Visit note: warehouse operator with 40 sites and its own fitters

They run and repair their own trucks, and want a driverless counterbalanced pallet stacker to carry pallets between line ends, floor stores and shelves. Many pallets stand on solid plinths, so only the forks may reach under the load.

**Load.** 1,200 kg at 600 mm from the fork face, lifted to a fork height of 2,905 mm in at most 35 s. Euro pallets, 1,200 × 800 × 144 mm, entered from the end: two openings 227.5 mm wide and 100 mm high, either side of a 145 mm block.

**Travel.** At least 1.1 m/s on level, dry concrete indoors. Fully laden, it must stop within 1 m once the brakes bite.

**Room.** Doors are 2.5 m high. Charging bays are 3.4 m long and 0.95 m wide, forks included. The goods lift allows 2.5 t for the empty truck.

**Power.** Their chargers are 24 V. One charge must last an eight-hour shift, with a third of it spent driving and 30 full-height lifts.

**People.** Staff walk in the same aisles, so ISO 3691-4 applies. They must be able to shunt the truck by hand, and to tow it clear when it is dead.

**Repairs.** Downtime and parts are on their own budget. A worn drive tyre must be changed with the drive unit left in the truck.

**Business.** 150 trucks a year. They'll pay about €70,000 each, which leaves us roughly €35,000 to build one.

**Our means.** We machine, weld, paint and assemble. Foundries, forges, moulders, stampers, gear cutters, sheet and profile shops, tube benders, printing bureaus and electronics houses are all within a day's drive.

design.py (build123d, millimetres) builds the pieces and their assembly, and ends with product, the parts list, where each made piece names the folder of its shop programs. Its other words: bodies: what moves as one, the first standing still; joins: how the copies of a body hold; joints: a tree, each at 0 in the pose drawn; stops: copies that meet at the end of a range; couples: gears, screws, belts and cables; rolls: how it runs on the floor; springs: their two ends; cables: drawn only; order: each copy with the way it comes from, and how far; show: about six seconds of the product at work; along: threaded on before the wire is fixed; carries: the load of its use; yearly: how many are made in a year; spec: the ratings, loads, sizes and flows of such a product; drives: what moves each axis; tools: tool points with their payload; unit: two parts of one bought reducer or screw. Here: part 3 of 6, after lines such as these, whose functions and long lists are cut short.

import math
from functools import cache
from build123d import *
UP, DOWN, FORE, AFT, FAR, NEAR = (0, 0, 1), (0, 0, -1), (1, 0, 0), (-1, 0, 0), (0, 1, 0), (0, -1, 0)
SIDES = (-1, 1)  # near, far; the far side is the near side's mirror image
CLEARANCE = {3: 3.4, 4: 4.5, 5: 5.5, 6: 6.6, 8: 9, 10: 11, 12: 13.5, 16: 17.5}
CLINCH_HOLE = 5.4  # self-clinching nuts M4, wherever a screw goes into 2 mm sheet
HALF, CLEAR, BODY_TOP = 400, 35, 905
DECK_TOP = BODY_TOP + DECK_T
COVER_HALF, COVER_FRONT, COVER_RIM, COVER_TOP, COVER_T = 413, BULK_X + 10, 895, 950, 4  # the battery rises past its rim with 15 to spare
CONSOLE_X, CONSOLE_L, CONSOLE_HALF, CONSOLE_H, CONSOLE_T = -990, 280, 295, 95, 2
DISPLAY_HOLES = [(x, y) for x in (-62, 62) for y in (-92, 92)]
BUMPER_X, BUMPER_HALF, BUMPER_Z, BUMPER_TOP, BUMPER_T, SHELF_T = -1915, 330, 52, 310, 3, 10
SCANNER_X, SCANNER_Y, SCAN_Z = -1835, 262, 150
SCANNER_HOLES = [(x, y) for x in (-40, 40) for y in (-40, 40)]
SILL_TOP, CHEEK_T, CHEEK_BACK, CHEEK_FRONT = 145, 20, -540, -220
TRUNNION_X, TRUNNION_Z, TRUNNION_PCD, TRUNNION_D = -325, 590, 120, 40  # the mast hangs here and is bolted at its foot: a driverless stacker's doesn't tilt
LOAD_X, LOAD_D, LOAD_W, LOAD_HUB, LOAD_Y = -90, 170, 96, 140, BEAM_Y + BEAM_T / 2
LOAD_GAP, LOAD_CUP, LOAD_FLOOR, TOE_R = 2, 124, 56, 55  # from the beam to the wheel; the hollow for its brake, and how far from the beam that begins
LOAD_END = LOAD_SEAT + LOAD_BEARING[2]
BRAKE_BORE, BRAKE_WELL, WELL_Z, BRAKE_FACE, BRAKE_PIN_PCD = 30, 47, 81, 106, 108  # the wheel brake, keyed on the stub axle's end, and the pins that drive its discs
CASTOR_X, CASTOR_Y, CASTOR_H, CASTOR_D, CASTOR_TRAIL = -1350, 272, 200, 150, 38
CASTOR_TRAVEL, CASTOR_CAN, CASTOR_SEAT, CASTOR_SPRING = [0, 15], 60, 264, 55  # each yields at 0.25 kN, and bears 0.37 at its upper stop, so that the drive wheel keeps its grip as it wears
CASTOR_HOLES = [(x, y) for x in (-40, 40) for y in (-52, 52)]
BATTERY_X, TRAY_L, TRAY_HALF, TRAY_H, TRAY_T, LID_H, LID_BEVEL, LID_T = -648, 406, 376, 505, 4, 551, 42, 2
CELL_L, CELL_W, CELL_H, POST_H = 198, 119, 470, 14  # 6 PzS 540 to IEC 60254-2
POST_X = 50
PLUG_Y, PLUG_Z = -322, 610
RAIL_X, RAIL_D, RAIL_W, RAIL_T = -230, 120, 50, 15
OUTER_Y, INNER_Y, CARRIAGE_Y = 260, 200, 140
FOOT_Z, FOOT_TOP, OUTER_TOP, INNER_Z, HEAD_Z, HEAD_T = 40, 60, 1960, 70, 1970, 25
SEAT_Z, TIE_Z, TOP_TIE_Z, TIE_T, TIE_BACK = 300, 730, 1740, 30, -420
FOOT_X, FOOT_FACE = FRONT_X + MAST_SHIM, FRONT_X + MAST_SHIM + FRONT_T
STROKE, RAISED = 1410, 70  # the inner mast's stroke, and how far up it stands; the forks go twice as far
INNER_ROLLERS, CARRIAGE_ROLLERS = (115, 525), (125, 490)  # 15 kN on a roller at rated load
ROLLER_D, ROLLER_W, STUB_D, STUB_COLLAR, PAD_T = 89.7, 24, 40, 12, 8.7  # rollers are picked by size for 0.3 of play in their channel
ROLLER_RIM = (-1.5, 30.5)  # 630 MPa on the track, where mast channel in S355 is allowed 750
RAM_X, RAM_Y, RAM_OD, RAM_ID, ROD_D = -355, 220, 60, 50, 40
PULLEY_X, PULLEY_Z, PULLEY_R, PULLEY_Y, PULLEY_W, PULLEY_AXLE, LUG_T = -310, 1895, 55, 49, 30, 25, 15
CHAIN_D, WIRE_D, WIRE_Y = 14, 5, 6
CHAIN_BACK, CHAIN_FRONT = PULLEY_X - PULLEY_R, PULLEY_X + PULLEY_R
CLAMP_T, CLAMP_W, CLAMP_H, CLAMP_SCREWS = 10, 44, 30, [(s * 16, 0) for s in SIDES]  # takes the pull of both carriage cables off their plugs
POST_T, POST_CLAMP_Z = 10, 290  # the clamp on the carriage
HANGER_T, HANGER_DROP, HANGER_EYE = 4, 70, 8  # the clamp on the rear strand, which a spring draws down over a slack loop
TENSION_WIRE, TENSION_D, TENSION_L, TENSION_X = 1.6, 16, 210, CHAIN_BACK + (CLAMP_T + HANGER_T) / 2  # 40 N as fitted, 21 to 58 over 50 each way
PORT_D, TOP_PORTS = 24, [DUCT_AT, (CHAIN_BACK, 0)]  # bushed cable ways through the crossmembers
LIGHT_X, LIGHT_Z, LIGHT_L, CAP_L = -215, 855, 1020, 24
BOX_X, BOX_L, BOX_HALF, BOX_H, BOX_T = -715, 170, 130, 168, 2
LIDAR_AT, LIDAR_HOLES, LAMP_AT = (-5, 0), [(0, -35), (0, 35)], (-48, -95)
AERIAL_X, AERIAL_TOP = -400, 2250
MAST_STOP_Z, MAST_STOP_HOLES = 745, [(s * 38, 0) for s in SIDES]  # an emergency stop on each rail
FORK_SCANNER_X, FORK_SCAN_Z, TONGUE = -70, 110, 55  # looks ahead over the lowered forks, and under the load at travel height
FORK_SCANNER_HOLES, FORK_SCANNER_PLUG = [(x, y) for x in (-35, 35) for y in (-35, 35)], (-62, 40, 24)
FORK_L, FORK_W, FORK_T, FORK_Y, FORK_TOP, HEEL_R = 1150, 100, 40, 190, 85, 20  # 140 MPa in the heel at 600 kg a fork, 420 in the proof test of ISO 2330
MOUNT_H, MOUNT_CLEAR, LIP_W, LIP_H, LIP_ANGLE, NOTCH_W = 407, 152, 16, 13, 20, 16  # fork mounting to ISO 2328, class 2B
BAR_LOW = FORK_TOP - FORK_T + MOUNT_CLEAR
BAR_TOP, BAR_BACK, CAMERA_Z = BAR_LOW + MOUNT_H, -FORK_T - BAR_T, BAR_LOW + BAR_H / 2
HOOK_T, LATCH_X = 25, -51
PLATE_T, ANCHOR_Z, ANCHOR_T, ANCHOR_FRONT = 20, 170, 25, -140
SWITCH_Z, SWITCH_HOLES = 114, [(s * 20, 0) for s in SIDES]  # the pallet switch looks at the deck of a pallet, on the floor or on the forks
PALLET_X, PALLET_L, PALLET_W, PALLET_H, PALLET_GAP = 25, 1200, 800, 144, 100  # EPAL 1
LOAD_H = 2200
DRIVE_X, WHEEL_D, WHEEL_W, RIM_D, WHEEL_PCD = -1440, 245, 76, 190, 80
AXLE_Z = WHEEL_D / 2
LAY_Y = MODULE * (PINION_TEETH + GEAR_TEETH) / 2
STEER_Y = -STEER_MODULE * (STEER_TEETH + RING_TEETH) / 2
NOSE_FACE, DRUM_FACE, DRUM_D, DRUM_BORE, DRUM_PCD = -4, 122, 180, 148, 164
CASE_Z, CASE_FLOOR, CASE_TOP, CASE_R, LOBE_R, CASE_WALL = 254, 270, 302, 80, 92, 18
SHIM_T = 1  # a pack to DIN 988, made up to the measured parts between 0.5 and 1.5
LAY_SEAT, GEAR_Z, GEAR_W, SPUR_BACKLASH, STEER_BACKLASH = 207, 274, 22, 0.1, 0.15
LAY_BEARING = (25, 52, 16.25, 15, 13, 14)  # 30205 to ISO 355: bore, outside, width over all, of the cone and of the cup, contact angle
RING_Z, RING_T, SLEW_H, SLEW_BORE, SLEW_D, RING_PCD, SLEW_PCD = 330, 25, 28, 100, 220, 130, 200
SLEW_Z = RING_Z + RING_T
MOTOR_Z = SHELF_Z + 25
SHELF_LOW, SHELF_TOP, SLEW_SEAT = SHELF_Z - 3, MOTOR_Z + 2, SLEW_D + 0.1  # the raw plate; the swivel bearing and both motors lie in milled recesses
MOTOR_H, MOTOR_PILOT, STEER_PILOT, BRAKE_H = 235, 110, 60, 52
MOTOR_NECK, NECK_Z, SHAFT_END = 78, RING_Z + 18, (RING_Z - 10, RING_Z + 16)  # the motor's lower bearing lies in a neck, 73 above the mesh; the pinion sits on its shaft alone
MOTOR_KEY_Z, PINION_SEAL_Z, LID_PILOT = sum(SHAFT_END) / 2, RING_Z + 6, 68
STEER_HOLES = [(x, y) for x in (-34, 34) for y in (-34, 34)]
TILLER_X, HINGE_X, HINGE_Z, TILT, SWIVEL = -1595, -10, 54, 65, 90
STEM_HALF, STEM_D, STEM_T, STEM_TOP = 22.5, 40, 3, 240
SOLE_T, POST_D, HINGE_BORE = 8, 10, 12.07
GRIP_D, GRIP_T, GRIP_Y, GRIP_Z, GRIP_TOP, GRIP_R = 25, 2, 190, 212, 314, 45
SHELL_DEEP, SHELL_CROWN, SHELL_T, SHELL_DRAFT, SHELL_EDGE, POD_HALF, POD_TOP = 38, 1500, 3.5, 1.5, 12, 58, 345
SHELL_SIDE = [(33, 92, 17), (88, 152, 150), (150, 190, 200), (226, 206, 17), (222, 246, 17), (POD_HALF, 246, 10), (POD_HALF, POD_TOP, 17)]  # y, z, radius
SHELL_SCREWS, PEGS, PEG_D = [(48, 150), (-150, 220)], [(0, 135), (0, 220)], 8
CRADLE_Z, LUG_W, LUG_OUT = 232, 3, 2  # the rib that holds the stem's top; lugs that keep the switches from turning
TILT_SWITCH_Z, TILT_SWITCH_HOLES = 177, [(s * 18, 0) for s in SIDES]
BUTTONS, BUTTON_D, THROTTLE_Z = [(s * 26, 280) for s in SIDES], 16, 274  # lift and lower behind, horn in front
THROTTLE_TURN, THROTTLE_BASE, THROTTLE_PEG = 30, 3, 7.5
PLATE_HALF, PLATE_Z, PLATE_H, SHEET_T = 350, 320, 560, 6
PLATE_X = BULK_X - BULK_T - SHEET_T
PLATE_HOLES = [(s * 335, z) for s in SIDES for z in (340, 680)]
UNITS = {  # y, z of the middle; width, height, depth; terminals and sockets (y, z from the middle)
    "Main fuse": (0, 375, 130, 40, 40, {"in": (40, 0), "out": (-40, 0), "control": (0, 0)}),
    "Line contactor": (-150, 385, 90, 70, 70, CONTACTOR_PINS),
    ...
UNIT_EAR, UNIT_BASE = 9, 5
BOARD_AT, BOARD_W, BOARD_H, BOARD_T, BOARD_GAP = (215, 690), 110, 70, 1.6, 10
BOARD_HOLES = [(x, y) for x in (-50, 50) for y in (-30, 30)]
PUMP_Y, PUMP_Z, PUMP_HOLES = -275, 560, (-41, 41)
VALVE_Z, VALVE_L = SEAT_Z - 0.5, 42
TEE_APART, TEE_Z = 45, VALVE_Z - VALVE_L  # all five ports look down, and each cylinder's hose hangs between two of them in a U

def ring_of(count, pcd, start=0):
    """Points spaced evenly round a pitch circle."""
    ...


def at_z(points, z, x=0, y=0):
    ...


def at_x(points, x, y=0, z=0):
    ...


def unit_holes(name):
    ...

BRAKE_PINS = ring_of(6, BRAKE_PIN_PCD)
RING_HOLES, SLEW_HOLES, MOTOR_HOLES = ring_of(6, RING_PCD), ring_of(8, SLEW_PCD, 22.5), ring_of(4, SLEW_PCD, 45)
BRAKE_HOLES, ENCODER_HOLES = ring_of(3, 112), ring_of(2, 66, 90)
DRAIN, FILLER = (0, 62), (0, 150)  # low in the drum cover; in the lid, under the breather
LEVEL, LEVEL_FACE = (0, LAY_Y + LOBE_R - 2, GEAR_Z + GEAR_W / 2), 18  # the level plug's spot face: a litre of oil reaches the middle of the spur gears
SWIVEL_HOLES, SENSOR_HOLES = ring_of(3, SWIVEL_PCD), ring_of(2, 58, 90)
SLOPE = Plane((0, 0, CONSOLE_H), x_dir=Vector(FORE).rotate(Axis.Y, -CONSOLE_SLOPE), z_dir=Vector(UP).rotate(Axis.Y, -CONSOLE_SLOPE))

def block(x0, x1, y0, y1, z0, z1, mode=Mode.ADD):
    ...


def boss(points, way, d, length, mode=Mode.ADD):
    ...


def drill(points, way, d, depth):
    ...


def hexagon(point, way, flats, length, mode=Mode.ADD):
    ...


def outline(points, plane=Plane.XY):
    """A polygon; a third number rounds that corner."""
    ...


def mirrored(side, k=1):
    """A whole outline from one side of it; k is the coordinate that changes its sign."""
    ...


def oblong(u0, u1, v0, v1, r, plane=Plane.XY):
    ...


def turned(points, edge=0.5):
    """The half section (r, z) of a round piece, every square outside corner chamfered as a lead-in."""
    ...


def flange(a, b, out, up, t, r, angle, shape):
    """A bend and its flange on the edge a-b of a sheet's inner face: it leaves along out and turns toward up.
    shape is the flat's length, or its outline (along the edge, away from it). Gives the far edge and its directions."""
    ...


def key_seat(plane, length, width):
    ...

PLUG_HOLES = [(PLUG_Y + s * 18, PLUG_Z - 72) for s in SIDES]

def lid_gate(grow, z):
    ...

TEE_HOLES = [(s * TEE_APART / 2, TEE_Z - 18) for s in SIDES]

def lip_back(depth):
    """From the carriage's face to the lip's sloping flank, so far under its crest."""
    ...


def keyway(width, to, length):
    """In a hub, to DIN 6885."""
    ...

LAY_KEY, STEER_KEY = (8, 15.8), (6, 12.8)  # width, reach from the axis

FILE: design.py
@cache
def make_tiller_stem():
    """A channel, open to the rear; x = 0 in the plane of its hinge."""
    t, r = STEM_T, 3
    x, y, low, deep = STEM_D / 2 - t, STEM_HALF - t - r, HINGE_Z + 12, STEM_D - t - r
    with BuildPart() as part:
        block(x, x + t, -y, y, low, STEM_TOP)
        for s in SIDES:
            side = [(0, 0), (STEM_TOP - low, 0), (STEM_TOP - low, deep), (-18, deep), (-27, deep - 10), (-27, 8), (-20, 3), (0, 3)]
            flange((x, s * y, low), (x, s * y, STEM_TOP), (0, s, 0), AFT, t, r, 90, side)
        drill([(0, -STEM_HALF, HINGE_Z)], FAR, HINGE_BORE, 2 * STEM_HALF)
        drill([(x, 0, TILT_SWITCH_Z + z) for z, y in TILT_SWITCH_HOLES], FORE, 3, t)
        drill(at_x(PEGS, x), FORE, PEG_D + 0.4, t)
    return part.part


@cache
def shell_body(inset):
    """One half of the tiller head, or what lies inset under its skin: drafted from the parting, crowned, its edge rounded."""
    with BuildPart() as part:
        with BuildSketch(Plane.YZ):
            add(outline(mirrored(SHELL_SIDE, 0)))
            offset(amount=-inset)
        extrude(amount=SHELL_DEEP + 2, dir=FORE, taper=SHELL_DRAFT)
        boss([(SHELL_DEEP - SHELL_CROWN, 0, 0)], UP, 2 * (SHELL_CROWN - inset), 400, Mode.INTERSECT)
        fillet(part.faces().sort_by(Axis.X)[-1].edges(), SHELL_EDGE - inset)
    return part.part


def taper(points, x0, x1, d, mode=Mode.ADD, draft=1):
    """Pins and bosses along x that are d across at x0, and grow toward x1."""
    with Locations(*[Plane((x0, y, z), z_dir=(x1 - x0, 0, 0)) for y, z in points]):
        Cone(d / 2, d / 2 + abs(x1 - x0) * math.tan(math.radians(draft)), abs(x1 - x0), align=(Align.CENTER, Align.CENTER, Align.MIN), mode=mode)


def notch(half, deep, plane):
    """A drafted opening that starts on the parting."""
    wide = half + deep * math.tan(math.radians(SHELL_DRAFT))
    return outline([(0, -wide), (deep, -half), (deep, half), (0, wide)], plane)


SHELL_PILOTS, PILOT_L = [(-y, z) for y, z in SHELL_SCREWS], 14


@cache
def shell_outside():
    """What the mould's cavity forms: the skin and the wells of the screws."""
    body = shell_body(0)
    with BuildPart() as part:
        add(body)
        taper(SHELL_SCREWS, SHELL_T, SHELL_DEEP, 9, Mode.SUBTRACT)
        taper(SHELL_PILOTS, PILOT_L, SHELL_DEEP, 4.5, Mode.SUBTRACT)
    return part.part


@cache
def shell_inside():
    """What the mould's core forms: the room less its bosses and pegs, and all openings."""
    room = shell_body(SHELL_T)
    with BuildPart() as part:
        add(room)
        taper(SHELL_SCREWS, 0, SHELL_DEEP, 14, Mode.SUBTRACT)
        taper(SHELL_PILOTS, 0, SHELL_DEEP, 9, Mode.SUBTRACT)
        taper(PEGS, STEM_D / 2 - 5, SHELL_DEEP, PEG_D, Mode.SUBTRACT)
        extrude(oblong(-POD_HALF, POD_HALF, CRADLE_Z - 1, CRADLE_Z + 1, 0.5, Plane.YZ.offset(0.6)), SHELL_DEEP, dir=FORE, taper=-0.6, mode=Mode.SUBTRACT)
        taper(PEGS, SHELL_DEEP - SHELL_T - 1, STEM_D / 2 - 6, 3)
        boss(at_x(SHELL_SCREWS, 0), FORE, CLEARANCE[4], SHELL_T + 1)
        taper(SHELL_PILOTS, PILOT_L + 1, 0, 3.1, draft=0.6)
        taper(BUTTONS, SHELL_DEEP + 1, SHELL_DEEP - 8, BUTTON_D + 0.2)
        gate = STEM_HALF + 0.2
        for z, high in ((80, 35), (CRADLE_Z - 4, 8)):
            extrude(notch(gate, STEM_D / 2 + 0.1, Plane.XY.offset(z)), high, dir=UP)
        extrude(notch(15.2 + LUG_OUT, LUG_W / 2 + 0.1, Plane.XY.offset(POD_TOP - 12)), 20, dir=UP)
        extrude(notch(6.2 + LUG_OUT, LUG_W / 2 + 0.1, Plane((0, 70, THROTTLE_Z), x_dir=FORE, z_dir=NEAR)), 140, dir=NEAR)
        for point, way, d, length in [*[((0, s * GRIP_Y, 225), UP, GRIP_D, 30) for s in SIDES], ((0, -70, GRIP_TOP), FAR, GRIP_D, 140), ((0, -70, THROTTLE_Z), FAR, 12, 140), ((0, 0, POD_TOP - 12), UP, 30, 20)]:
            boss([point], way, d + 0.2, length)
    return part.part


@cache
def make_tiller_shell():
    """Front and rear half are alike: each takes two screws and gives two."""
    outside, inside = shell_outside(), shell_inside()
    with BuildPart() as part:
        add(outside)
        add(inside, mode=Mode.SUBTRACT)
    return part.part


GRIP_PATH = mirrored([(-GRIP_Y, GRIP_Z), (-GRIP_Y, 288), (-80, GRIP_TOP)], 0)


@cache
def make_grip():
    with BuildPart() as part:
        with BuildLine(Plane.YZ) as path:
            FilletPolyline(*GRIP_PATH, radius=GRIP_R)
        with BuildSketch(Plane((0, -GRIP_Y, GRIP_Z))):
            Circle(GRIP_D / 2)
            Circle(GRIP_D / 2 - GRIP_T, mode=Mode.SUBTRACT)
        sweep(path=path.line)
    return part.part


# ---------------------------------------------------------------- electrics


@cache
def make_mounting_plate():
    """Aluminium, as the controllers' heat sink; x = 0 is the face that carries them."""
    with BuildPart() as part:
        extrude(oblong(-PLATE_HALF, PLATE_HALF, PLATE_Z, PLATE_Z + PLATE_H, 8, Plane.YZ), SHEET_T)
        drill(at_x(PLATE_HOLES, 0), FORE, CLEARANCE[8], SHEET_T)
        drill([p for name, (y, z, *rest) in UNITS.items() for p in at_x(unit_holes(name), 0, y, z)], FORE, 5, SHEET_T)
        drill(at_x(BOARD_HOLES, 0, *BOARD_AT), FORE, 3, SHEET_T)
    return part.part


@cache
def make_signal_board():
    with BuildPart() as part:
        block(-BOARD_W / 2, BOARD_W / 2, -BOARD_H / 2, BOARD_H / 2, 0, BOARD_T)
        drill(at_z(BOARD_HOLES, 0), UP, 3.2, BOARD_T)
    return part.part


# ---------------------------------------------------------------- standard parts


def shank(d, length):
    end = min(0.12 * d, 0.6)
    return [(0, -length), (d / 2 - end, -length), (d / 2, end - length)]


KEY_SIZE = {3: 2.5, 4: 3, 5: 4, 6: 5, 8: 6, 10: 8, 12: 10}
NUT_FLATS = {12: 18, 16: 24}


@cache
def cap_screw(d, length):
    r = {3: 5.5, 4: 7, 5: 8.5, 6: 10, 8: 13, 10: 16, 12: 18}[d] / 2
    with BuildPart() as part:
        revolve(turned([*shank(d, length), (d / 2, 0), (r, 0), (r, 0.9 * d), (r - 0.1 * d, d), (0, d)], 0), Axis.Z)
        hexagon((0, 0, d), DOWN, KEY_SIZE[d], 0.55 * d, Mode.SUBTRACT)
    return part.part


@cache
def button_screw(d, length):
    r, h = {4: 7.6, 5: 9.5, 6: 10.5}[d] / 2, 0.55 * d
    with BuildPart() as part:
        revolve(turned([*shank(d, length), (d / 2, 0), (r, 0), (r, 0.15 * h), (0.9 * r, 0.4 * h), (0.42 * r, h), (0, h)], 0), Axis.Z)
        hexagon((0, 0, h), DOWN, 0.6 * d, 0.6 * h, Mode.SUBTRACT)
    return part.part


@cache
def sunk_screw(d, length):
    with BuildPart() as part:
        revolve(turned([*shank(d, length), (d / 2, -0.62 * d), (1.12 * d, 0), (0, 0)], 0), Axis.Z)
        hexagon((0, 0, 0), DOWN, 0.62 * d, 0.4 * d, Mode.SUBTRACT)
    return part.part


@cache
def bolt(d, length):
    with BuildPart() as part:
        revolve(turned([*shank(d, length), (d / 2, 0), (0, 0)], 0), Axis.Z)
        hexagon((0, 0, 0), UP, NUT_FLATS[d], 0.625 * d)
    return part.part


@cache
def threaded_rod(d, length):
    with BuildPart() as part:
        revolve(turned([*shank(d, length), (d / 2, 0), (0, 0)], 0), Axis.Z)
    return part.part


@cache
def nut(d, flats, high):
    with BuildPart() as part:
        hexagon((0, 0, 0), UP, flats, high)
        drill([(0, 0, 0)], UP, d, high)
    return part.part


@cache
def dowel(d, length):
    with BuildPart() as part:
        revolve(turned([(0, 0), (d / 2, 0), (d / 2, length), (0, length)], d / 10), Axis.Z)
    return part.part


@cache
def key(width, high, length):
    """DIN 6885 A, lying along z on x = 0."""
    with BuildPart() as part:
        extrude(key_seat(Plane((0, 0, 0), x_dir=UP, z_dir=FORE), length, width), high, dir=FORE)
    return part.part


@cache
def o_ring(bore, cord):
    with BuildPart() as part:
        Torus((bore + cord) / 2, cord / 2)
    return part.part


def race(bore, d, w, gap=0):
    """Where a bearing's two rings meet."""
    r, ridge = bore / 2 + 0.16 * (d - bore) + gap, 0.05 * (d - bore)
    return [(r, 0.3 * w - gap), (r + ridge, 0.3 * w - gap), (r + ridge, 0.7 * w + gap), (r, 0.7 * w + gap)]


@cache
def inner_ring(bore, d, w):
    middle = race(bore, d, w)
    with BuildPart() as part:
        revolve(turned([(bore / 2, 0.5), (bore / 2 + 0.5, 0), (middle[0][0], 0), *middle, (middle[0][0], w), (bore / 2 + 0.5, w), (bore / 2, w - 0.5)], 0), Axis.Z)
    return part.part


@cache
def outer_ring(bore, d, w):
    middle, r, land = race(bore, d, w, 0.04), d / 2, d / 2 - 0.12 * (d - bore)
    with BuildPart() as part:
        side = [(middle[0][0], 0.6), *middle, (middle[0][0], w - 0.6), (land, w - 0.6), (land, w), (r - 0.5, w), (r, w - 0.5), (r, 0.5), (r - 0.5, 0), (land, 0), (land, 0.6)]
        revolve(turned(side, 0), Axis.Z)
    return part.part


def roller_line(bore, d, cup_w, angle, z, gap=0):
    """Where a taper roller bearing's cone and cup part, z from the cup's back: through the middle of the rollers"""
    return (bore + d) / 4 + (z - cup_w / 2) * math.tan(math.radians(angle)) + gap, z


@cache
def bearing_cone(bore, d, w, cone_w, cup_w, angle):
    """The inner ring, which lifts out of its cup."""
    small, large = (roller_line(bore, d, cup_w, angle, z) for z in (w - cone_w, cup_w))
    with BuildPart() as part:
        revolve(turned([(bore / 2, w - cone_w), small, large, (large[0], w), (bore / 2, w)]), Axis.Z)
    return part.part


@cache
def bearing_cup(bore, d, w, cone_w, cup_w, angle):
    """The outer ring, standing on its back."""
    small, large = (roller_line(bore, d, cup_w, angle, z, 0.04) for z in (0, cup_w))
    with BuildPart() as part:
        revolve(turned([small, (d / 2, 0), (d / 2, cup_w), large]), Axis.Z)
    return part.part


@cache
def lip_seal(bore, d, w):
    with BuildPart() as part:
        revolve(turned([(bore / 2 + 1, 0), (d / 2, 0), (d / 2, w), (d / 2 - 1.3, w), (d / 2 - 1.3, 2), (bore / 2 + 1.8, 2), (bore / 2 + 1.3, w - 1), (bore / 2, w - 1), (bore / 2, w - 3)]), Axis.Z)
    return part.part


@cache
def washer(bore, d, t):
    with BuildPart() as part:
        revolve(turned([(bore / 2, 0), (d / 2, 0), (d / 2, t), (bore / 2, t)], 0), Axis.Z)
    return part.part


@cache
def slotted_shim(side, slot, t):
    """Open toward -x."""
    with BuildPart() as part:
        extrude(oblong(-side / 2, side / 2, -side / 2, side / 2, 4), t)
        extrude(key_seat(Plane.XY.shift_origin((-side / 2, 0, 0)), side + slot, slot), t, mode=Mode.SUBTRACT)
    return part.part


@cache
def grommet(bore, d, t):
    r = d / 2
    with BuildPart() as part:
        revolve(turned([(bore / 2, -2), (r + 2, -2), (r + 2, 0), (r, 0), (r, t), (r + 3, t), (r + 3, t + 3), (bore / 2, t + 3)]), Axis.Z)
    return part.part


@cache
def blind_grommet(d, t):
    r = d / 2
    with BuildPart() as part:
        revolve(turned([(0, 1.5), (r + 2, 1.5), (r + 2, 0), (r, 0), (r, -t), (r + 1, -t), (r - 0.5, -t - 3), (r - 2, -t - 3), (r - 2, 0), (0, 0)], 0), Axis.Z)
    return part.part


@cache
def lid_trim():
    wall = 1.5
    with BuildPart() as part:
        for grow, z, high in ((4, -wall, wall), (0, 0, LID_T), (4, LID_T, wall)):
            extrude(lid_gate(grow, z), high, dir=UP)
        extrude(lid_gate(-wall, -wall), LID_T + 2 * wall, dir=UP, mode=Mode.SUBTRACT)
        block(TRAY_L / 2 - TRAY_T - 2, TRAY_L, -HALF, 0, -5, 5, Mode.SUBTRACT)
    return part.part


@cache
def cable_bush():
    r = PORT_D / 2
    with BuildPart() as part:
        revolve(turned([(r - 1.5, -TIE_T), (r + 0.15, -TIE_T), (r + 0.15, 0), (r + 2, 0), (r + 2, 2), (r - 1.5, 2)]), Axis.Z)
    return part.part


@cache
def clinch_nut():
    with BuildPart() as part:
        revolve(turned([(2, -0.9), (CLINCH_HOLE / 2, -0.9), (CLINCH_HOLE / 2, 0), (3.95, 0), (3.95, 2), (2, 2)], 0), Axis.Z)
    return part.part


@cache
def sealing_cap(d, high):
    r = d / 2
    with BuildPart() as part:
        revolve(turned([(r - 2, 0), (r, 0), (r, high), (0, high), (0, high - 2), (r - 2, high - 2)]), Axis.Z)
    return part.part


@cache
def circlip(d, groove, t):
    """For a bore, to DIN 472, as it sits in its groove."""
    with BuildPart() as part:
        revolve(turned([(groove / 2 - 7, 0), (groove / 2, 0), (groove / 2, t), (groove / 2 - 7, t)], 0), Axis.Z)
        block(0, d, -7, 7, 0, t, Mode.SUBTRACT)
        drill([(groove / 2 - 5.5, s * 11, 0) for s in SIDES], UP, 3, t)
    return part.part


@cache
def tyre(bore, d, w):
    with BuildPart() as part:
        revolve(turned([(bore / 2 + 0.03, 0), (d / 2, 0), (d / 2, w), (bore / 2 + 0.03, w)], 0), Axis.Z)
        fillet(part.edges().filter_by(lambda e: e.geom_type == GeomType.CIRCLE and e.radius > bore / 2 + 1), 6)
    return part.part


@cache
def spacer(d, flats, length, stud):
    """Hexagon spacer with a stud below z = 0 and a thread above."""
    with BuildPart() as part:
        hexagon((0, 0, 0), UP, flats, length)
        boss([(0, 0, 0)], DOWN, d, stud)
        drill([(0, 0, length)], DOWN, d, 2.2 * d)
    return part.part


# ---------------------------------------------------------------- bought units


@cache
def castor_top():
    """Flange and can: the stem slides in its guide, and the spring stands in the room above."""
    low, floor, roof = CASTOR_H - 6, CASTOR_SEAT - 6 + CASTOR_TRAVEL[0], CASTOR_SEAT + CASTOR_SPRING
    with BuildPart() as part:
        extrude(oblong(-52, 52, -66, 66, 10, Plane.XY.offset(low)), 6)
        boss([(0, 0, low)], UP, CASTOR_CAN, roof + 5 - low)
        drill([(0, 0, low)], UP, 30.08, floor - low)
        drill([(0, 0, floor)], UP, 48, roof - floor)
        drill(at_z(CASTOR_HOLES, CASTOR_H), DOWN, CLEARANCE[8], 6)
    return part.part

@cache
def castor_stem():
    shoulder = CASTOR_H - 6 - CASTOR_TRAVEL[1]
    with BuildPart() as part:
        side = [(0, 153), (18, 153), (18, 157.95), (12, 157.95), (12, 172.05), (36, 172.05), (36, shoulder), (15, shoulder), (15, CASTOR_SEAT - 6), (23.5, CASTOR_SEAT - 6), (23.5, CASTOR_SEAT), (0, CASTOR_SEAT)]
        revolve(turned(side, 0), Axis.Z)
    return part.part


@cache
def castor_fork():
    z = CASTOR_D / 2
    with BuildPart() as part:
        boss([(0, 0, 158)], UP, 74, 14)
        for s in SIDES:
            leg = [(26, 160), (-26, 160), (-CASTOR_TRAIL - 20, z + 8, 12), (-CASTOR_TRAIL - 14, z - 18, 12), (-CASTOR_TRAIL + 18, z - 16, 12), (26, 135)]
            extrude(outline(leg, Plane.XZ.offset(-s * 23.1)), 3, both=True)
            boss([(4, s * 23.1, 112)], UP, 6, 46)
        boss([(-CASTOR_TRAIL, -30, z)], FAR, 20, 60)
        drill([(0, 0, 150)], UP, 24.1, 25)
    return part.part


@cache
def castor_wheel():
    r = CASTOR_D / 2
    with BuildPart() as part:
        side = [(10.05, -20), (22, -20), (22, -8), (r - 18, -8), (r - 18, -20), (r, -20, 5), (r, 20, 5), (r - 18, 20), (r - 18, 8), (22, 8), (22, 20), (10.05, 20)]
        revolve(outline(side, Plane.XZ), Axis.Z)
    return part.part


WHEEL_DISCS, DISC_T, DISC_RING = [LOAD_FLOOR + 4.5 + 3.6 * k for k in range(4)], 2, (36, 50)  # eight faces at a mean radius of 43, 580 N of springs and a friction of 0.35 give 70 N m
MAGNET_Z = 75


def release_screws(points):
    """Two heads in a brake's face; screwed in, they draw its armature back against the springs."""
    drill(points, DOWN, 12, 6)
    boss([Vector(p) - (0, 0, 6) for p in points], UP, 10, 6)
    for p in points:
        hexagon(p, DOWN, 5, 3.3, Mode.SUBTRACT)


@cache
def wheel_brake():
    """Hub, fixed plates, armature and magnet; z = 0 on the beam."""
    bore, well, (root, tip) = BRAKE_BORE / 2 + 0.01, BRAKE_WELL / 2, DISC_RING
    plates = [p for z in WHEEL_DISCS for p in ((tip, z - 0.1), (root - 0.5, z - 0.1), (root - 0.5, z + DISC_T + 0.1), (tip, z + DISC_T + 0.1))]
    with BuildPart() as part:
        side = [(bore, LOAD_END), (26, LOAD_END), (26, LOAD_FLOOR + 1), (tip, LOAD_FLOOR + 1), *plates, (tip, MAGNET_Z), (60.5, MAGNET_Z), (60.5, BRAKE_FACE - 3), (57.5, BRAKE_FACE),
                (well, BRAKE_FACE), (well, WELL_Z), (bore, WELL_Z)]
        revolve(turned(side, 0), Axis.Z)
        keyway(8, 18.3, WELL_Z)
        release_screws(at_z(ring_of(2, 96, 90), BRAKE_FACE))
    return part.part


@cache
def wheel_brake_disc():
    (root, tip), low, high = DISC_RING, WHEEL_DISCS[0], WHEEL_DISCS[-1] + DISC_T
    with BuildPart() as part:
        boss([(0, 0, low)], UP, 120, high - low)
        drill([(0, 0, low)], UP, 2 * root, high - low)
        drill([(0, 0, z + DISC_T) for z in WHEEL_DISCS[:-1]], UP, 2 * tip + 1, WHEEL_DISCS[1] - low - DISC_T)
        drill(at_z(BRAKE_PINS, low), UP, 6.1, high - low)
    return part.part


@cache
def mast_roller():
    """The outer ring, whose rim is wider than its race."""
    race_ring, (low, high) = outer_ring(STUB_D, ROLLER_D, ROLLER_W), ROLLER_RIM
    with BuildPart() as part:
        revolve(turned([(36, low), (ROLLER_D / 2, low), (ROLLER_D / 2, high), (36, high)]), Axis.Z)
        add(race_ring)
    return part.part


@cache
def fork_arm():
    """Forged, with its hooks welded on by its maker; x = 0 on the shank's face."""
    low, top, back, face = FORK_TOP - FORK_T, BAR_TOP + HOOK_T, BAR_BACK + 2, -FORK_T
    with BuildPart() as part:
        arm = [(face, low, FORK_T), (FORK_L - 650, low), (FORK_L, FORK_TOP - 12, 4), (FORK_L, FORK_TOP, 4), (0, FORK_TOP, HEEL_R), (0, top, 15), (face, top)]
        upper = [(face, BAR_TOP), (face, top), (back, top, 8), (back, BAR_TOP - 12), (face - lip_back(12) - 0.1, BAR_TOP - 12), (face - LIP_W - 0.1, BAR_TOP)]
        lower = [(face, BAR_LOW - 1.5), (face - LIP_W - 0.5, BAR_LOW - 1.5), (face - lip_back(12) - 1, BAR_LOW + 11), (back, BAR_LOW + 11), (back, BAR_LOW - HOOK_T, 8), (face, BAR_LOW - HOOK_T)]
        for side in (arm, upper, lower):
            extrude(outline(side, Plane.XZ), FORK_W / 2, both=True)
        extrude(outline(mirrored([(back, FORK_W / 2), (FORK_L - 90, FORK_W / 2), (FORK_L, 28, 15)])), top, dir=UP, mode=Mode.INTERSECT)
        drill([(LATCH_X, 0, top)], DOWN, 18, HOOK_T + LIP_H)
    return part.part


@cache
def fork_latch():
    tip = -HOOK_T - 10
    with BuildPart() as part:
        revolve(turned([(0, tip), (7.5, tip), (7.5, 1 - HOOK_T), (9, 1 - HOOK_T), (9, 0), (6, 0), (6, 14), (13, 14), (13, 28), (0, 28)], 1), Axis.Z)
        hexagon((0, 0, 0), UP, 22, 8)
    return part.part


@cache
def bleed_valve():
    with BuildPart() as part:
        revolve(turned([(0, -7), (3, -7), (3, 8), (2, 8), (2, 13), (0, 13)]), Axis.Z)
        hexagon((0, 0, 0), UP, 9, 6)
    return part.part


SLEW_RACE = [(78, 9), (83, 9), (83, 19), (78, 19)]


@cache
def slew_inner():
    with BuildPart() as part:
        revolve(turned([(SLEW_BORE / 2, 0.6), (SLEW_BORE / 2 + 0.6, 0), (78, 0), *SLEW_RACE, (78, RING_T), (SLEW_BORE / 2, RING_T)], 0), Axis.Z)
        drill(at_z(RING_HOLES, 0), UP, CLEARANCE[10], RING_T)
        drill(at_z(RING_HOLES, RING_T), DOWN, 17.5, 10.5)
    return part.part


@cache
def slew_outer():
    with BuildPart() as part:
        groove = [(r + 0.04, z + (0.04 if z > 14 else -0.04)) for r, z in SLEW_RACE]
        revolve(turned([(78.04, 3), *groove, (78.04, SLEW_H), (SLEW_D / 2, SLEW_H), (SLEW_D / 2, 3)], 0), Axis.Z)
        drill(at_z(SLEW_HOLES, 0), UP, 8, SLEW_H)
    return part.part


MOTOR_STUDS = [(100, y) for y in (-30, 0, 30)]
STUD_Z = MOTOR_H - 12


@cache
def traction_stator():
    neck = NECK_Z - MOTOR_Z
    with BuildPart() as part:
        extrude(oblong(-83, 83, -83, 83, 8), 12)
        revolve(turned([(0, neck), (MOTOR_NECK / 2, neck), (MOTOR_NECK / 2, -6), (MOTOR_PILOT / 2 - 0.02, -6), (MOTOR_PILOT / 2 - 0.02, 1), (80, 1), (80, 45), (75, 45), (75, MOTOR_H - 35), (80, MOTOR_H - 35), (80, MOTOR_H), (0, MOTOR_H)], 1), Axis.Z)
        with Locations((0, 0, 45)), PolarLocations(77, 18):
            Box(6, 5, MOTOR_H - 80, align=(Align.CENTER, Align.CENTER, Align.MIN))
        block(60, 116, -48, 48, STUD_Z - 55, STUD_Z - 12)
        boss(at_z(MOTOR_STUDS, STUD_Z), DOWN, 14, 12)
        revolve(turned([(0, neck), (15.04, neck), (15.04, 29.95), (46, 29.95), (46, MOTOR_H - 29.95), (12.54, MOTOR_H - 29.95), (12.54, MOTOR_H), (0, MOTOR_H)], 0), Axis.Z, mode=Mode.SUBTRACT)
        drill(at_z(MOTOR_HOLES, 0), UP, CLEARANCE[10], 12)
        drill(at_z(BRAKE_HOLES, MOTOR_H), DOWN, 6, 14)
    return part.part


@cache
def traction_rotor():
    top, (end, shoulder) = MOTOR_H + BRAKE_H, (z - MOTOR_Z for z in SHAFT_END)
    with BuildPart() as part:
        side = [(0, end), (9.5, end), (10.005, end + 0.5), (10.005, shoulder), (15, shoulder), (15, 30), (45.5, 30), (45.5, MOTOR_H - 30), (12.5, MOTOR_H - 30), (12.5, MOTOR_H), (10.005, MOTOR_H), (10.005, top - 4), (5, top - 4), (5, top + 20), (0, top + 20)]
        revolve(turned(side, 0), Axis.Z)
        drill([(0, 0, end)], UP, 6, 18)
        extrude(key_seat(Plane((6.5, 0, MOTOR_KEY_Z - MOTOR_Z), x_dir=UP, z_dir=FORE), 20, 6), 5, dir=FORE, mode=Mode.SUBTRACT)
        extrude(key_seat(Plane((6.5, 0, MOTOR_H + 10), x_dir=UP, z_dir=FORE), 16, 6), 5, dir=FORE, mode=Mode.SUBTRACT)
    return part.part


@cache
def brake_body():
    with BuildPart() as part:
        revolve(turned([(16, 0), (64, 0), (64, BRAKE_H), (16, BRAKE_H), (16, 15.2), (48, 15.2), (48, 6.8), (16, 6.8)], 1), Axis.Z)
        drill(at_z(BRAKE_HOLES, 0), UP, CLEARANCE[6], BRAKE_H)
        drill(at_z(ENCODER_HOLES, BRAKE_H), DOWN, 4, 10)
        boss([(0, 60, 32)], FAR, 12, 14)
        release_screws(at_z(ring_of(2, 96, 150), BRAKE_H))
    return part.part


@cache
def brake_disc():
    with BuildPart() as part:
        revolve(turned([(10, 0), (15, 0), (15, 7), (47, 7), (47, 15), (15, 15), (15, 20), (10, 20)]), Axis.Z)
        keyway(*STEER_KEY, 20)
    return part.part


ENCODER_PLUG = 9


@cache
def encoder():
    with BuildPart() as part:
        extrude(oblong(-10, 10, -40, 40, 6), 3)
        boss([(0, 0, 0)], UP, 52, 34)
        boss([(15, s * ENCODER_PLUG, 20) for s in SIDES], FORE, 14, 25)
        drill([(0, 0, 0)], UP, 10.1, 22)
        drill(at_z(ENCODER_HOLES, 0), UP, CLEARANCE[4], 3)
    return part.part


STEER_DROP, STEER_H = MOTOR_Z - SLEW_Z - 0.5, 240  # from the gearmotor's flange down to its pinion, and up to its plugs
STEER_PLUGS = ring_of(3, 36)  # motor, and the encoder's two channels


@cache
def steering_case():
    with BuildPart() as part:
        extrude(oblong(-43, 43, -43, 43, 6), 10)
        side = [(12.54, 2 - STEER_DROP), (STEER_PILOT / 2 - 0.02, 2 - STEER_DROP), (STEER_PILOT / 2 - 0.02, 1), (38, 1), (38, 85), (36, 85), (36, 195), (30, 195), (30, STEER_H - 10), (0, STEER_H - 10), (0, 20.05), (25, 20.05), (25, 9.95), (12.54, 9.95)]
        revolve(turned(side), Axis.Z)
        boss(at_z(STEER_PLUGS, STEER_H), DOWN, 16, 10)
        drill([(0, 0, 0)], UP, 25.08, 10)
        drill(at_z(STEER_HOLES, 0), UP, CLEARANCE[6], 10)
    return part.part


@cache
def steering_output():
    end = -STEER_DROP - RING_T - 0.5
    with BuildPart() as part:
        revolve(turned([(0, end), (9.99, end), (9.99, -STEER_DROP), (12.5, -STEER_DROP), (12.5, 10), (24, 10), (24, 20), (0, 20)]), Axis.Z)
        extrude(key_seat(Plane((6.5, 0, end + 13), x_dir=UP, z_dir=FORE), 20, 6), 5, dir=FORE, mode=Mode.SUBTRACT)
        drill([(0, 0, end)], UP, 6, 17)
    return part.part


@cache
def bevel_pinion():
    with BuildPart() as part:
        side = [(0, AXLE_Z + 46), (7.5, AXLE_Z + 46), (11.5, AXLE_Z + 68), (11.5, AXLE_Z + 74), (12.505, AXLE_Z + 76), (12.505, LAY_SEAT + LAY_BEARING[2]), (16, LAY_SEAT + LAY_BEARING[2]), (16, GEAR_Z),
                (12.49, GEAR_Z), (12.49, CASE_TOP - 0.5), (10.005, CASE_TOP - 0.5), (10.005, CASE_TOP + 15), (0, CASE_TOP + 15)]
        revolve(turned(side), Axis.Z)
        extrude(key_seat(Plane((8.5, 0, GEAR_Z + 14), x_dir=UP, z_dir=FORE), 22, 8), 5, dir=FORE, mode=Mode.SUBTRACT)
    return part.part


@cache
def crown_wheel():
    end = DRUM_FACE - 2 - SHIM_T
    with BuildPart() as part:
        side = [(17.51, 70), (26, 70), (26, 99), (46, 99), (46, LAY_Y + 7.8), (68, LAY_Y + 11.8), (68, 110), (23, 110), (23, end), (17.51, end)]
        revolve(turned(side), Axis.Z)
        keyway(10, 20.8, end)
    return part.part


@cache
def breather():
    """z = 0 on its sealing ring; a baffle in its stud throws the splash back, and the air leaves under its cap."""
    with BuildPart() as part:
        revolve(turned([(0, -10), (5, -10), (5, 0), (7.5, 0), (7.5, 7), (5, 7), (5, 14), (8.5, 14), (8.5, 23), (0, 23)]), Axis.Z)
        hexagon((0, 0, 1), UP, 15, 6)
        drill([(0, 0, -10)], UP, 4, 23)
        drill([(0, -5, 11)], FAR, 3, 10)
    return part.part


@cache
def barrel_sensor():
    """M12 x 1 proximity switch to IEC 60947-5-2; z = 0 at its face."""
    with BuildPart() as part:
        boss([(0, 0, 0)], UP, 12, 72)
        hexagon((0, 0, SHELF_TOP - SLEW_Z - 2), UP, 17, 4)
    return part.part


EAR_T = 6


@cache
def eared_box(length, width, high, holes, hole, sockets=(), tail=0):
    """A housing on z = 0 between two ears, with sockets or lenses on top and perhaps a plug behind."""
    reach = max(abs(c) for hole in holes for c in hole) + 6
    along_x = abs(holes[0][0]) > abs(holes[0][1])
    with BuildPart() as part:
        extrude(oblong(-length / 2, length / 2, -width / 2, width / 2, 4), high)
        chamfer(part.edges().group_by(Axis.Z)[-1], 2)
        block(*((-reach, reach, -10, 10) if along_x else (-10, 10, -reach, reach)), 0, EAR_T)
        drill(at_z(holes, 0), UP, hole, EAR_T)
        if tail:
            boss([(0, 0, 0)], DOWN, 14, tail)
        if sockets:
            boss(at_z(sockets, high), UP, 12, 4)
    return part.part


@cache
def control_unit(name):
    """A controller on its base plate; x = 0 on the mounting plate, its terminals and keyed sockets face the rear."""
    y, z, w, h, deep, pins = UNITS[name]
    with BuildPart() as part:
        extrude(oblong(-w / 2, w / 2, -h / 2, h / 2, 5, Plane.YZ), deep, dir=AFT)
        chamfer(part.edges().group_by(Axis.X)[0], 3)
        block(-UNIT_BASE, 0, -w / 2 - 2 * UNIT_EAR, w / 2 + 2 * UNIT_EAR, -h / 2, h / 2)
        boss(at_x(pins.values(), -deep), AFT, 16, 10)
        drill(at_x(unit_holes(name), 0), AFT, CLEARANCE[5], UNIT_BASE)
    return part.part


PUMP_STUDS, PUMP_AXIS = [(y, 190) for y in (-20, 20)], 80


@cache
def power_unit():
    """Motor above, valve block in the middle, and below them a tank for the 3.5 l that the cylinders take; the origin lies between its two bolts."""
    with BuildPart() as part:
        block(0, 140, -60, 60, -35, 35)
        with Locations((PUMP_AXIS, 0, 0)):
            add(revolve(turned([(0, -50), (60, -50), (60, -35), (45, -35), (45, 55), (57, 55), (57, 235), (45, 250), (0, 250)], 0), Axis.Z, mode=Mode.PRIVATE))
        boss(at_x(PUMP_STUDS, 125), FORE, 14, 25)
        boss([(140, -25, 0)], FORE, 38, 45)
        hexagon((140, 25, 0), FORE, 22, 25)
        hexagon((PUMP_AXIS, 60, 0), FAR, 22, 25)
        extrude(oblong(5, 175, -85, 160, 15, Plane.XY.offset(-50)), 200, dir=DOWN)
        boss([(140, 120, -50)], UP, 40, 25)
        drill([(0, y, 0) for y in PUMP_HOLES], FORE, 10, 20)
    return part.part


@cache
def burst_valve():
    with BuildPart() as part:
        revolve(turned([(0, -VALVE_L), (11, -VALVE_L), (11, -6), (23, -6), (23, 0), (9, 0), (9, 17), (0, 17)]), Axis.Z)
        hexagon((0, 0, -6), DOWN, 32, 16)
        drill([(0, 0, 17)], DOWN, 8, VALVE_L + 17)
    return part.part


TEE_X = RAM_X - FOOT_FACE


@cache
def hose_tee():
    """z = 0 at its ports: the pump's in the middle, a cylinder's on each side."""
    with BuildPart() as part:
        block(0, TEE_X + 15, -TEE_APART - 15, TEE_APART + 15, 0, 30)
        block(0, 8, -TEE_APART / 2 - 10, TEE_APART / 2 + 10, -30, 0)
        drill(at_x(TEE_HOLES, 0, 0, -TEE_Z), FORE, CLEARANCE[6], 8)
        drill([(TEE_X, -TEE_APART - 5, 20)], FAR, 8, 2 * TEE_APART + 10)
        drill([(TEE_X, k * TEE_APART, 0) for k in (-1, 0, 1)], UP, 7, 20)
    return part.part


ANCHOR_EYE = 60


@cache
def chain_anchor():
    with BuildPart() as part:
        boss([(0, 0, -55)], UP, 16, 80)
        block(-10, 10, -11, 11, 25, ANCHOR_EYE)
        chamfer(part.edges().filter_by(Axis.Y).group_by(Axis.Z)[-1], 3)
        boss([(0, -13, ANCHOR_EYE - 12)], FAR, 6, 26)
    return part.part


@cache
def cable_clamp():
    """Two jaws, which its screws draw together on the cables; x = 0 on its seat."""
    with BuildPart() as part:
        extrude(oblong(-CLAMP_W / 2, CLAMP_W / 2, -CLAMP_H / 2, CLAMP_H / 2, 3, Plane.YZ), CLAMP_T, dir=AFT)
        drill([(-CLAMP_T / 2, s * WIRE_Y, -CLAMP_H / 2) for s in SIDES], UP, WIRE_D, CLAMP_H)
        drill(at_x(CLAMP_SCREWS, 0), AFT, CLEARANCE[5], CLAMP_T)
    return part.part


EYE_RING, EYE_BAR, EYE_MIDDLE = 28, 8, 19


@cache
def eye_bolt():
    """M8 to DIN 580."""
    with BuildPart() as part:
        revolve(turned([*shank(8, 13), (4, 0), (10, 0), (10, 6), (0, 6)], 0), Axis.Z)
        with Locations(Plane((0, 0, EYE_MIDDLE), z_dir=FORE)):
            Torus(EYE_RING / 2, EYE_BAR / 2)
    return part.part


@cache
def tension_spring():
    r = (TENSION_D - TENSION_WIRE) / 2
    inside = r - TENSION_WIRE / 2
    with BuildPart() as part:
        add(Pos(0, 0, inside + r - 1) * washer(TENSION_D - 2 * TENSION_WIRE, TENSION_D, TENSION_L - 2 * (inside + r - 1)))
        with Locations(*[Plane((0, 0, z), z_dir=FAR) for z in (inside, TENSION_L - inside)]):
            Torus(r, TENSION_WIRE / 2)
        boss([(-r, 0, z) for z in (inside + r, TENSION_L - inside - r)], FORE, TENSION_WIRE - 0.1, 2 * r)
    return part.part


@cache
def cell():
    with BuildPart() as part:
        extrude(oblong(-CELL_L / 2, CELL_L / 2, -CELL_W / 2, CELL_W / 2, 4), CELL_H)
        boss([(s * POST_X, 0, CELL_H) for s in SIDES], UP, 26, POST_H)
        boss([(0, 0, CELL_H)], UP, 35, 20)
    return part.part


PLUG_T, PLUG_L, PLUG_PINS = 34, 90, [(17, -15), (17, 15)]


@cache
def battery_socket():
    with BuildPart() as part:
        extrude(oblong(0, PLUG_T, -35, 35, 4), PLUG_L, dir=DOWN)
        drill(at_z(PLUG_PINS, 0), DOWN, 16, 32)
        drill(at_x(PLUG_HOLES, 0, -PLUG_Y, -PLUG_Z), FORE, CLEARANCE[6], PLUG_T)
    return part.part


@cache
def battery_plug():
    with BuildPart() as part:
        extrude(oblong(1, PLUG_T, -35, 35, 4), PLUG_L)
        boss(at_z(PLUG_PINS, 0), DOWN, 16, 30)
    return part.part


@cache
def scanner():
    window = SCAN_Z - BUMPER_Z - SHELF_T
    with BuildPart() as part:
        extrude(oblong(-56, 56, -56, 56, 14), window - 24)
        revolve(turned([(0, window - 25), (42, window - 25), (54, window + 24), (54, window + 42), (48, window + 48), (0, window + 48)], 0), Axis.Z)
        boss([(0, 0, 35)], FAR, 16, 66)
        drill(at_z(SCANNER_HOLES, 0), UP, 5, 12)
    return part.part


@cache
def fork_scanner():
    window = FORK_SCAN_Z - FOOT_TOP
    with BuildPart() as part:
        extrude(oblong(-50, 50, -50, 50, 8), window - 15)
        revolve(turned([(0, window - 16), (34, window - 16), (43, window + 15), (43, window + 26), (39, window + 30), (0, window + 30)], 0), Axis.Z)
        boss([FORK_SCANNER_PLUG], FORE, 14, 20)
        drill(at_z(FORK_SCANNER_HOLES, 0), UP, 5, 12)
    return part.part


@cache
def lidar():
    with BuildPart() as part:
        revolve(turned([(0, -12), (9, -12), (9, 0), (62, 0), (62, 24), (58, 28), (58, 76), (62, 80), (62, 112), (54, 122), (0, 122)], 0), Axis.Z)
        drill(at_z(LIDAR_HOLES, 0), UP, 5, 10)
    return part.part


STEM_L = 38


@cache
def panel_part(*head):
    """A button or lamp for a 22 mm hole; head is its half section above the panel."""
    with BuildPart() as part:
        revolve(outline([(0, -STEM_L), (10, -STEM_L), (10, -16), (11, -16), (11, 0), *head], Plane.XZ), Axis.Z)
    return part.part


def stop_button():
    return panel_part((15, 0), (15, 8), (9, 10), (9, 16), (20, 18), (20, 28, 5), (0, 30))


@cache
def mast_stop():
    housing = eared_box(56, 56, 40, tuple(MAST_STOP_HOLES), CLEARANCE[4])
    with BuildPart() as part:
        add(housing)
        revolve(outline([(0, 39), (9, 39), (9, 48), (20, 50), (20, 60, 5), (0, 62)], Plane.XZ), Axis.Z)
    return part.part


def box_vent():
    return panel_part((17, 0), (17, 5, 2), (0, 6))


def key_switch():
    return panel_part((15, 0), (15, 6), (11, 12), (0, 12))


def beacon():
    return panel_part((56, 0), (56, 12), (50, 48, 30), (0, 52))


def signal_lamp():
    return panel_part((33, 0), (33, 28), (31, 30), (31, 108, 10), (0, 110))


@cache
def display():
    with BuildPart() as part:
        extrude(oblong(-70, 70, -100, 100, 8), 5)
        block(-52, 52, -82, 82, -22, 0)
        block(-45, 45, -77, 77, 4, 5, Mode.SUBTRACT)
        drill(at_z(DISPLAY_HOLES, 0), UP, CLEARANCE[4], 5)
    return part.part


@cache
def aerial():
    high = AERIAL_TOP - TOP_TIE_Z - TIE_T
    with BuildPart() as part:
        revolve(outline([(0, -20), (6, -20), (6, 0), (13, 0), (13, 30), (8, 36), (8, high - 200), (12, high - 194), (12, high, 6), (0, high)], Plane.XZ), Axis.Z)
        hexagon((0, 0, 0), UP, 27, 10)
    return part.part


LED_FROM = 30


@cache
def led_strip():
    with BuildPart() as part:
        block(-15, 15, 3, 5, LED_FROM, LIGHT_L - LED_FROM)
        block(-15, 15, 3, 13, LED_FROM, LED_FROM + 10)
    return part.part


@cache
def angle_sensor():
    with BuildPart() as part:
        revolve(turned([(21, 0), (35, 0), (35, 14), (21, 14)]), Axis.Z)
        drill(at_z(SENSOR_HOLES, 0), UP, CLEARANCE[4], 14)
        boss([(30, 0, 7)], FORE, 10, 15)
    return part.part


SPRING_WIRE, SPRING_BORE, SPRING_COILS = 3.5, 15, 8
SPRING_TIPS = [(15.25, 10.75, 40), (-38, -17.25, -6.05)]


@cache
def tiller_spring():
    """Wound up by 23 degrees as fitted: 1.2 N m with the tiller upright, 4.8 against its weight's 3.2 when it is right down."""
    length = (SPRING_COILS + 1) * SPRING_WIRE
    with BuildPart() as part:
        boss([(0, -19, 0)], FAR, SPRING_BORE + 2 * SPRING_WIRE + 0.2, length)
        drill([(0, -19, 0)], FAR, SPRING_BORE - 0.2, length)
        for root, tip in zip(((9.15, 10.6, -1.4), (-0.8, -17.1, -9.2)), SPRING_TIPS):
            boss([root], Vector(tip) - Vector(root), SPRING_WIRE, (Vector(tip) - Vector(root)).length)
    return part.part


SNAP_L = 12


def barbed(d):
    """The half section of a stem that snaps into the tiller shell."""
    catch = -SHELL_T - 1
    return [(0, -SNAP_L), (d / 2, -SNAP_L), (d / 2, catch - 3), (d / 2 + 0.5, catch), (d / 2, catch), (d / 2, 0)]


@cache
def belly_switch():
    with BuildPart() as part:
        extrude(oblong(-27, 27, -42, 42, 16), 20)
        fillet(part.edges().group_by(Axis.Z)[-1], 12)
        revolve(outline([*barbed(30), (0, 0)], Plane.XZ), Axis.Z)
        block(-LUG_W / 2, LUG_W / 2, -15 - LUG_OUT, 15 + LUG_OUT, -SNAP_L, 0)
    return part.part


@cache
def throttle():
    """The fixed part, with sensor and centring spring inside; its peg limits the wing."""
    with BuildPart() as part:
        revolve(outline([*barbed(12), (10, 0), (10, THROTTLE_BASE), (3, THROTTLE_BASE), (3, 20), (4.5, 20), (4.5, 23), (0, 23)], Plane.XZ), Axis.Z)
        block(-LUG_W / 2, LUG_W / 2, -6 - LUG_OUT, 6 + LUG_OUT, -SNAP_L, 0)
        boss([(THROTTLE_PEG, 0, THROTTLE_BASE)], UP, 3, 4)
    return part.part


@cache
def throttle_wing():
    low = THROTTLE_BASE + 0.1
    with BuildPart() as part:
        extrude(oblong(-22, 22, -11, 11, 9, Plane.XY.offset(low)), 27)
        fillet(part.edges().group_by(Axis.Z)[-1], 5)
        drill([(0, 0, low)], UP, 6.1, 20 - low)
        drill([(0, 0, 19.9)], UP, 9.2, 3.2)
        with BuildSketch(Plane.XY.offset(low)):
            SlotArc(Edge.make_circle(THROTTLE_PEG, start_angle=-THROTTLE_TURN, end_angle=THROTTLE_TURN), 3.04)
        extrude(amount=4.5, mode=Mode.SUBTRACT)
    return part.part


@cache
def thumb_button():
    with BuildPart() as part:
        revolve(outline([*barbed(BUTTON_D), (10, 0), (10, 2), (7, 2), (7, 5, 1), (0, 5)], Plane.XZ), Axis.Z)
    return part.part


@cache
def pallet():
    rows = [(s * (PALLET_W - 100) / 2, 100) for s in SIDES] + [(0, 145)]
    cross = (0, (PALLET_L - 145) / 2, PALLET_L - 145)
    with BuildPart() as part:
        for y, w in rows:
            block(0, PALLET_L, y - w / 2, y + w / 2, 0, 22)
            for x in cross:
                block(x, x + 145, y - w / 2, y + w / 2, 22, PALLET_GAP)
        for x in cross:
            block(x, x + 145, -PALLET_W / 2, PALLET_W / 2, PALLET_GAP, PALLET_H - 22)
        for y, w in ((-327.5, 145), (-163.75, 100), (0, 145), (163.75, 100), (327.5, 145)):
            block(0, PALLET_L, y - w / 2, y + w / 2, PALLET_H - 22, PALLET_H)
    return part.part


@cache
def wrapped_load():
    """Eight layers of crates, each with its rim."""
    layer = LOAD_H / 8
    with BuildPart() as part:
        extrude(oblong(6, PALLET_L - 6, 6 - PALLET_W / 2, PALLET_W / 2 - 6, 20), LOAD_H)
        for k in range(8):
            extrude(oblong(0, PALLET_L, -PALLET_W / 2, PALLET_W / 2, 25, Plane.XY.offset((k + 1) * layer)), 30, dir=DOWN)
    return part.part


# ---------------------------------------------------------------- where the copies stand


def facing(points, way, frame=Location()):
    """Places whose z points that way: a screw's head, a shaft's free end."""
    return [frame * Plane(p, z_dir=way).location for p in points]


def outward(x, y, z, frame=Location()):
    """A near and a far place, z pointing away from the middle."""
    return [frame * Plane((x, s * y, z), z_dir=(0, s, 0)).location for s in SIDES]


def pair(x, y, z, frame=Location()):
    return [frame * Pos(x, s * y, z) for s in SIDES]


def opposed(x, y, z, frame=Location()):
    """A near place, and a far one that is turned round."""
    return [frame * Pos(x, -y, z), frame * Pos(x, y, z) * Rot(0, 0, 180)]


def raised(places, z):
    return [place * Pos(0, 0, z) for place in places]


HERE = Location()
INNER, CARRIAGE = Pos(0, 0, RAISED), Pos(0, 0, 2 * RAISED)
DRIVE = Pos(DRIVE_X, 0, 0)
AXLE, LAY, STEER = DRIVE * Pos(0, 0, AXLE_Z) * Rot(-90, 0, 0), DRIVE * Pos(0, LAY_Y, 0), DRIVE * Pos(0, STEER_Y, 0)
TILLER = Pos(TILLER_X, 0, DECK_TOP)
HEAD = TILLER * Pos(HINGE_X, 0, 0)
BATTERY, BOX, CONSOLE = Pos(BATTERY_X, 0, SILL_TOP), Pos(BOX_X, 0, TOP_TIE_Z - BOX_T), Pos(CONSOLE_X, 0, COVER_TOP)
DESK = CONSOLE * SLOPE.location
BOARD = Plane((PLATE_X - BOARD_GAP, *BOARD_AT), x_dir=NEAR, z_dir=AFT).location
LOAD_WHEELS = [Plane((LOAD_X, s * LOAD_Y, LOAD_D / 2), x_dir=FORE, z_dir=(0, s, 0)).location for s in SIDES]
CASTORS = pair(CASTOR_X, CASTOR_Y, 0)
TRUNNIONS = [Plane((TRUNNION_X, s * (HALF - CHEEK_T), TRUNNION_Z), x_dir=FORE, z_dir=(0, -s, 0)).location for s in SIDES]
ROLLERS = [p for z in INNER_ROLLERS for p in outward(RAIL_X, INNER_Y, z, INNER)] + [p for z in CARRIAGE_ROLLERS for p in outward(RAIL_X, CARRIAGE_Y, z, CARRIAGE)]
RAMS, RODS = pair(RAM_X, RAM_Y, 0), pair(RAM_X, RAM_Y, 0, INNER)
PULLEYS = outward(PULLEY_X, PULLEY_Y, PULLEY_Z, INNER)
ANCHORS = pair(CHAIN_BACK, PULLEY_Y, TOP_TIE_Z + TIE_T) + pair(CHAIN_FRONT, PULLEY_Y, ANCHOR_Z + ANCHOR_T, CARRIAGE)
SPRING_FOOT = TIE_Z + TIE_T + EYE_MIDDLE + (EYE_RING - EYE_BAR) / 2
HANGER_Z = SPRING_FOOT + TENSION_L - 0.3 + HANGER_EYE / 2 + HANGER_DROP
CLAMPS = [Pos(CHAIN_BACK + CLAMP_T / 2, 0, HANGER_Z), CARRIAGE * Pos(CHAIN_FRONT - CLAMP_T / 2, 0, POST_CLAMP_Z) * Rot(0, 0, 180)]
LIGHTS = opposed(LIGHT_X, -OUTER_Y, LIGHT_Z)[::-1]
CAMERA = CARRIAGE * Plane((-FORK_T, 0, CAMERA_Z), x_dir=FAR, z_dir=FORE).location
PALLET_SWITCH = CARRIAGE * Plane((BAR_BACK, CARRIAGE_Y - PLATE_T / 2, SWITCH_Z), x_dir=UP, z_dir=FORE).location
FORK_SCANNER = Pos(FORK_SCANNER_X, 0, FOOT_TOP)
MAST_STOPS = [Plane((RAIL_X, s * OUTER_Y, MAST_STOP_Z), x_dir=FORE, z_dir=(0, s, 0)).location for s in SIDES]
THROTTLES = [HEAD * Plane((0, s * POD_HALF, THROTTLE_Z), x_dir=FORE, z_dir=(0, s, 0)).location for s in SIDES]
TILT_SWITCH = HEAD * Plane((STEM_D / 2 - STEM_T, 0, TILT_SWITCH_Z), x_dir=UP, z_dir=AFT).location
PLUGS = facing(at_z([DRAIN], DRUM_FACE + 10), UP, AXLE) + facing([LEVEL], FAR, DRIVE) + facing(at_z([FILLER], RING_Z), UP, DRIVE)
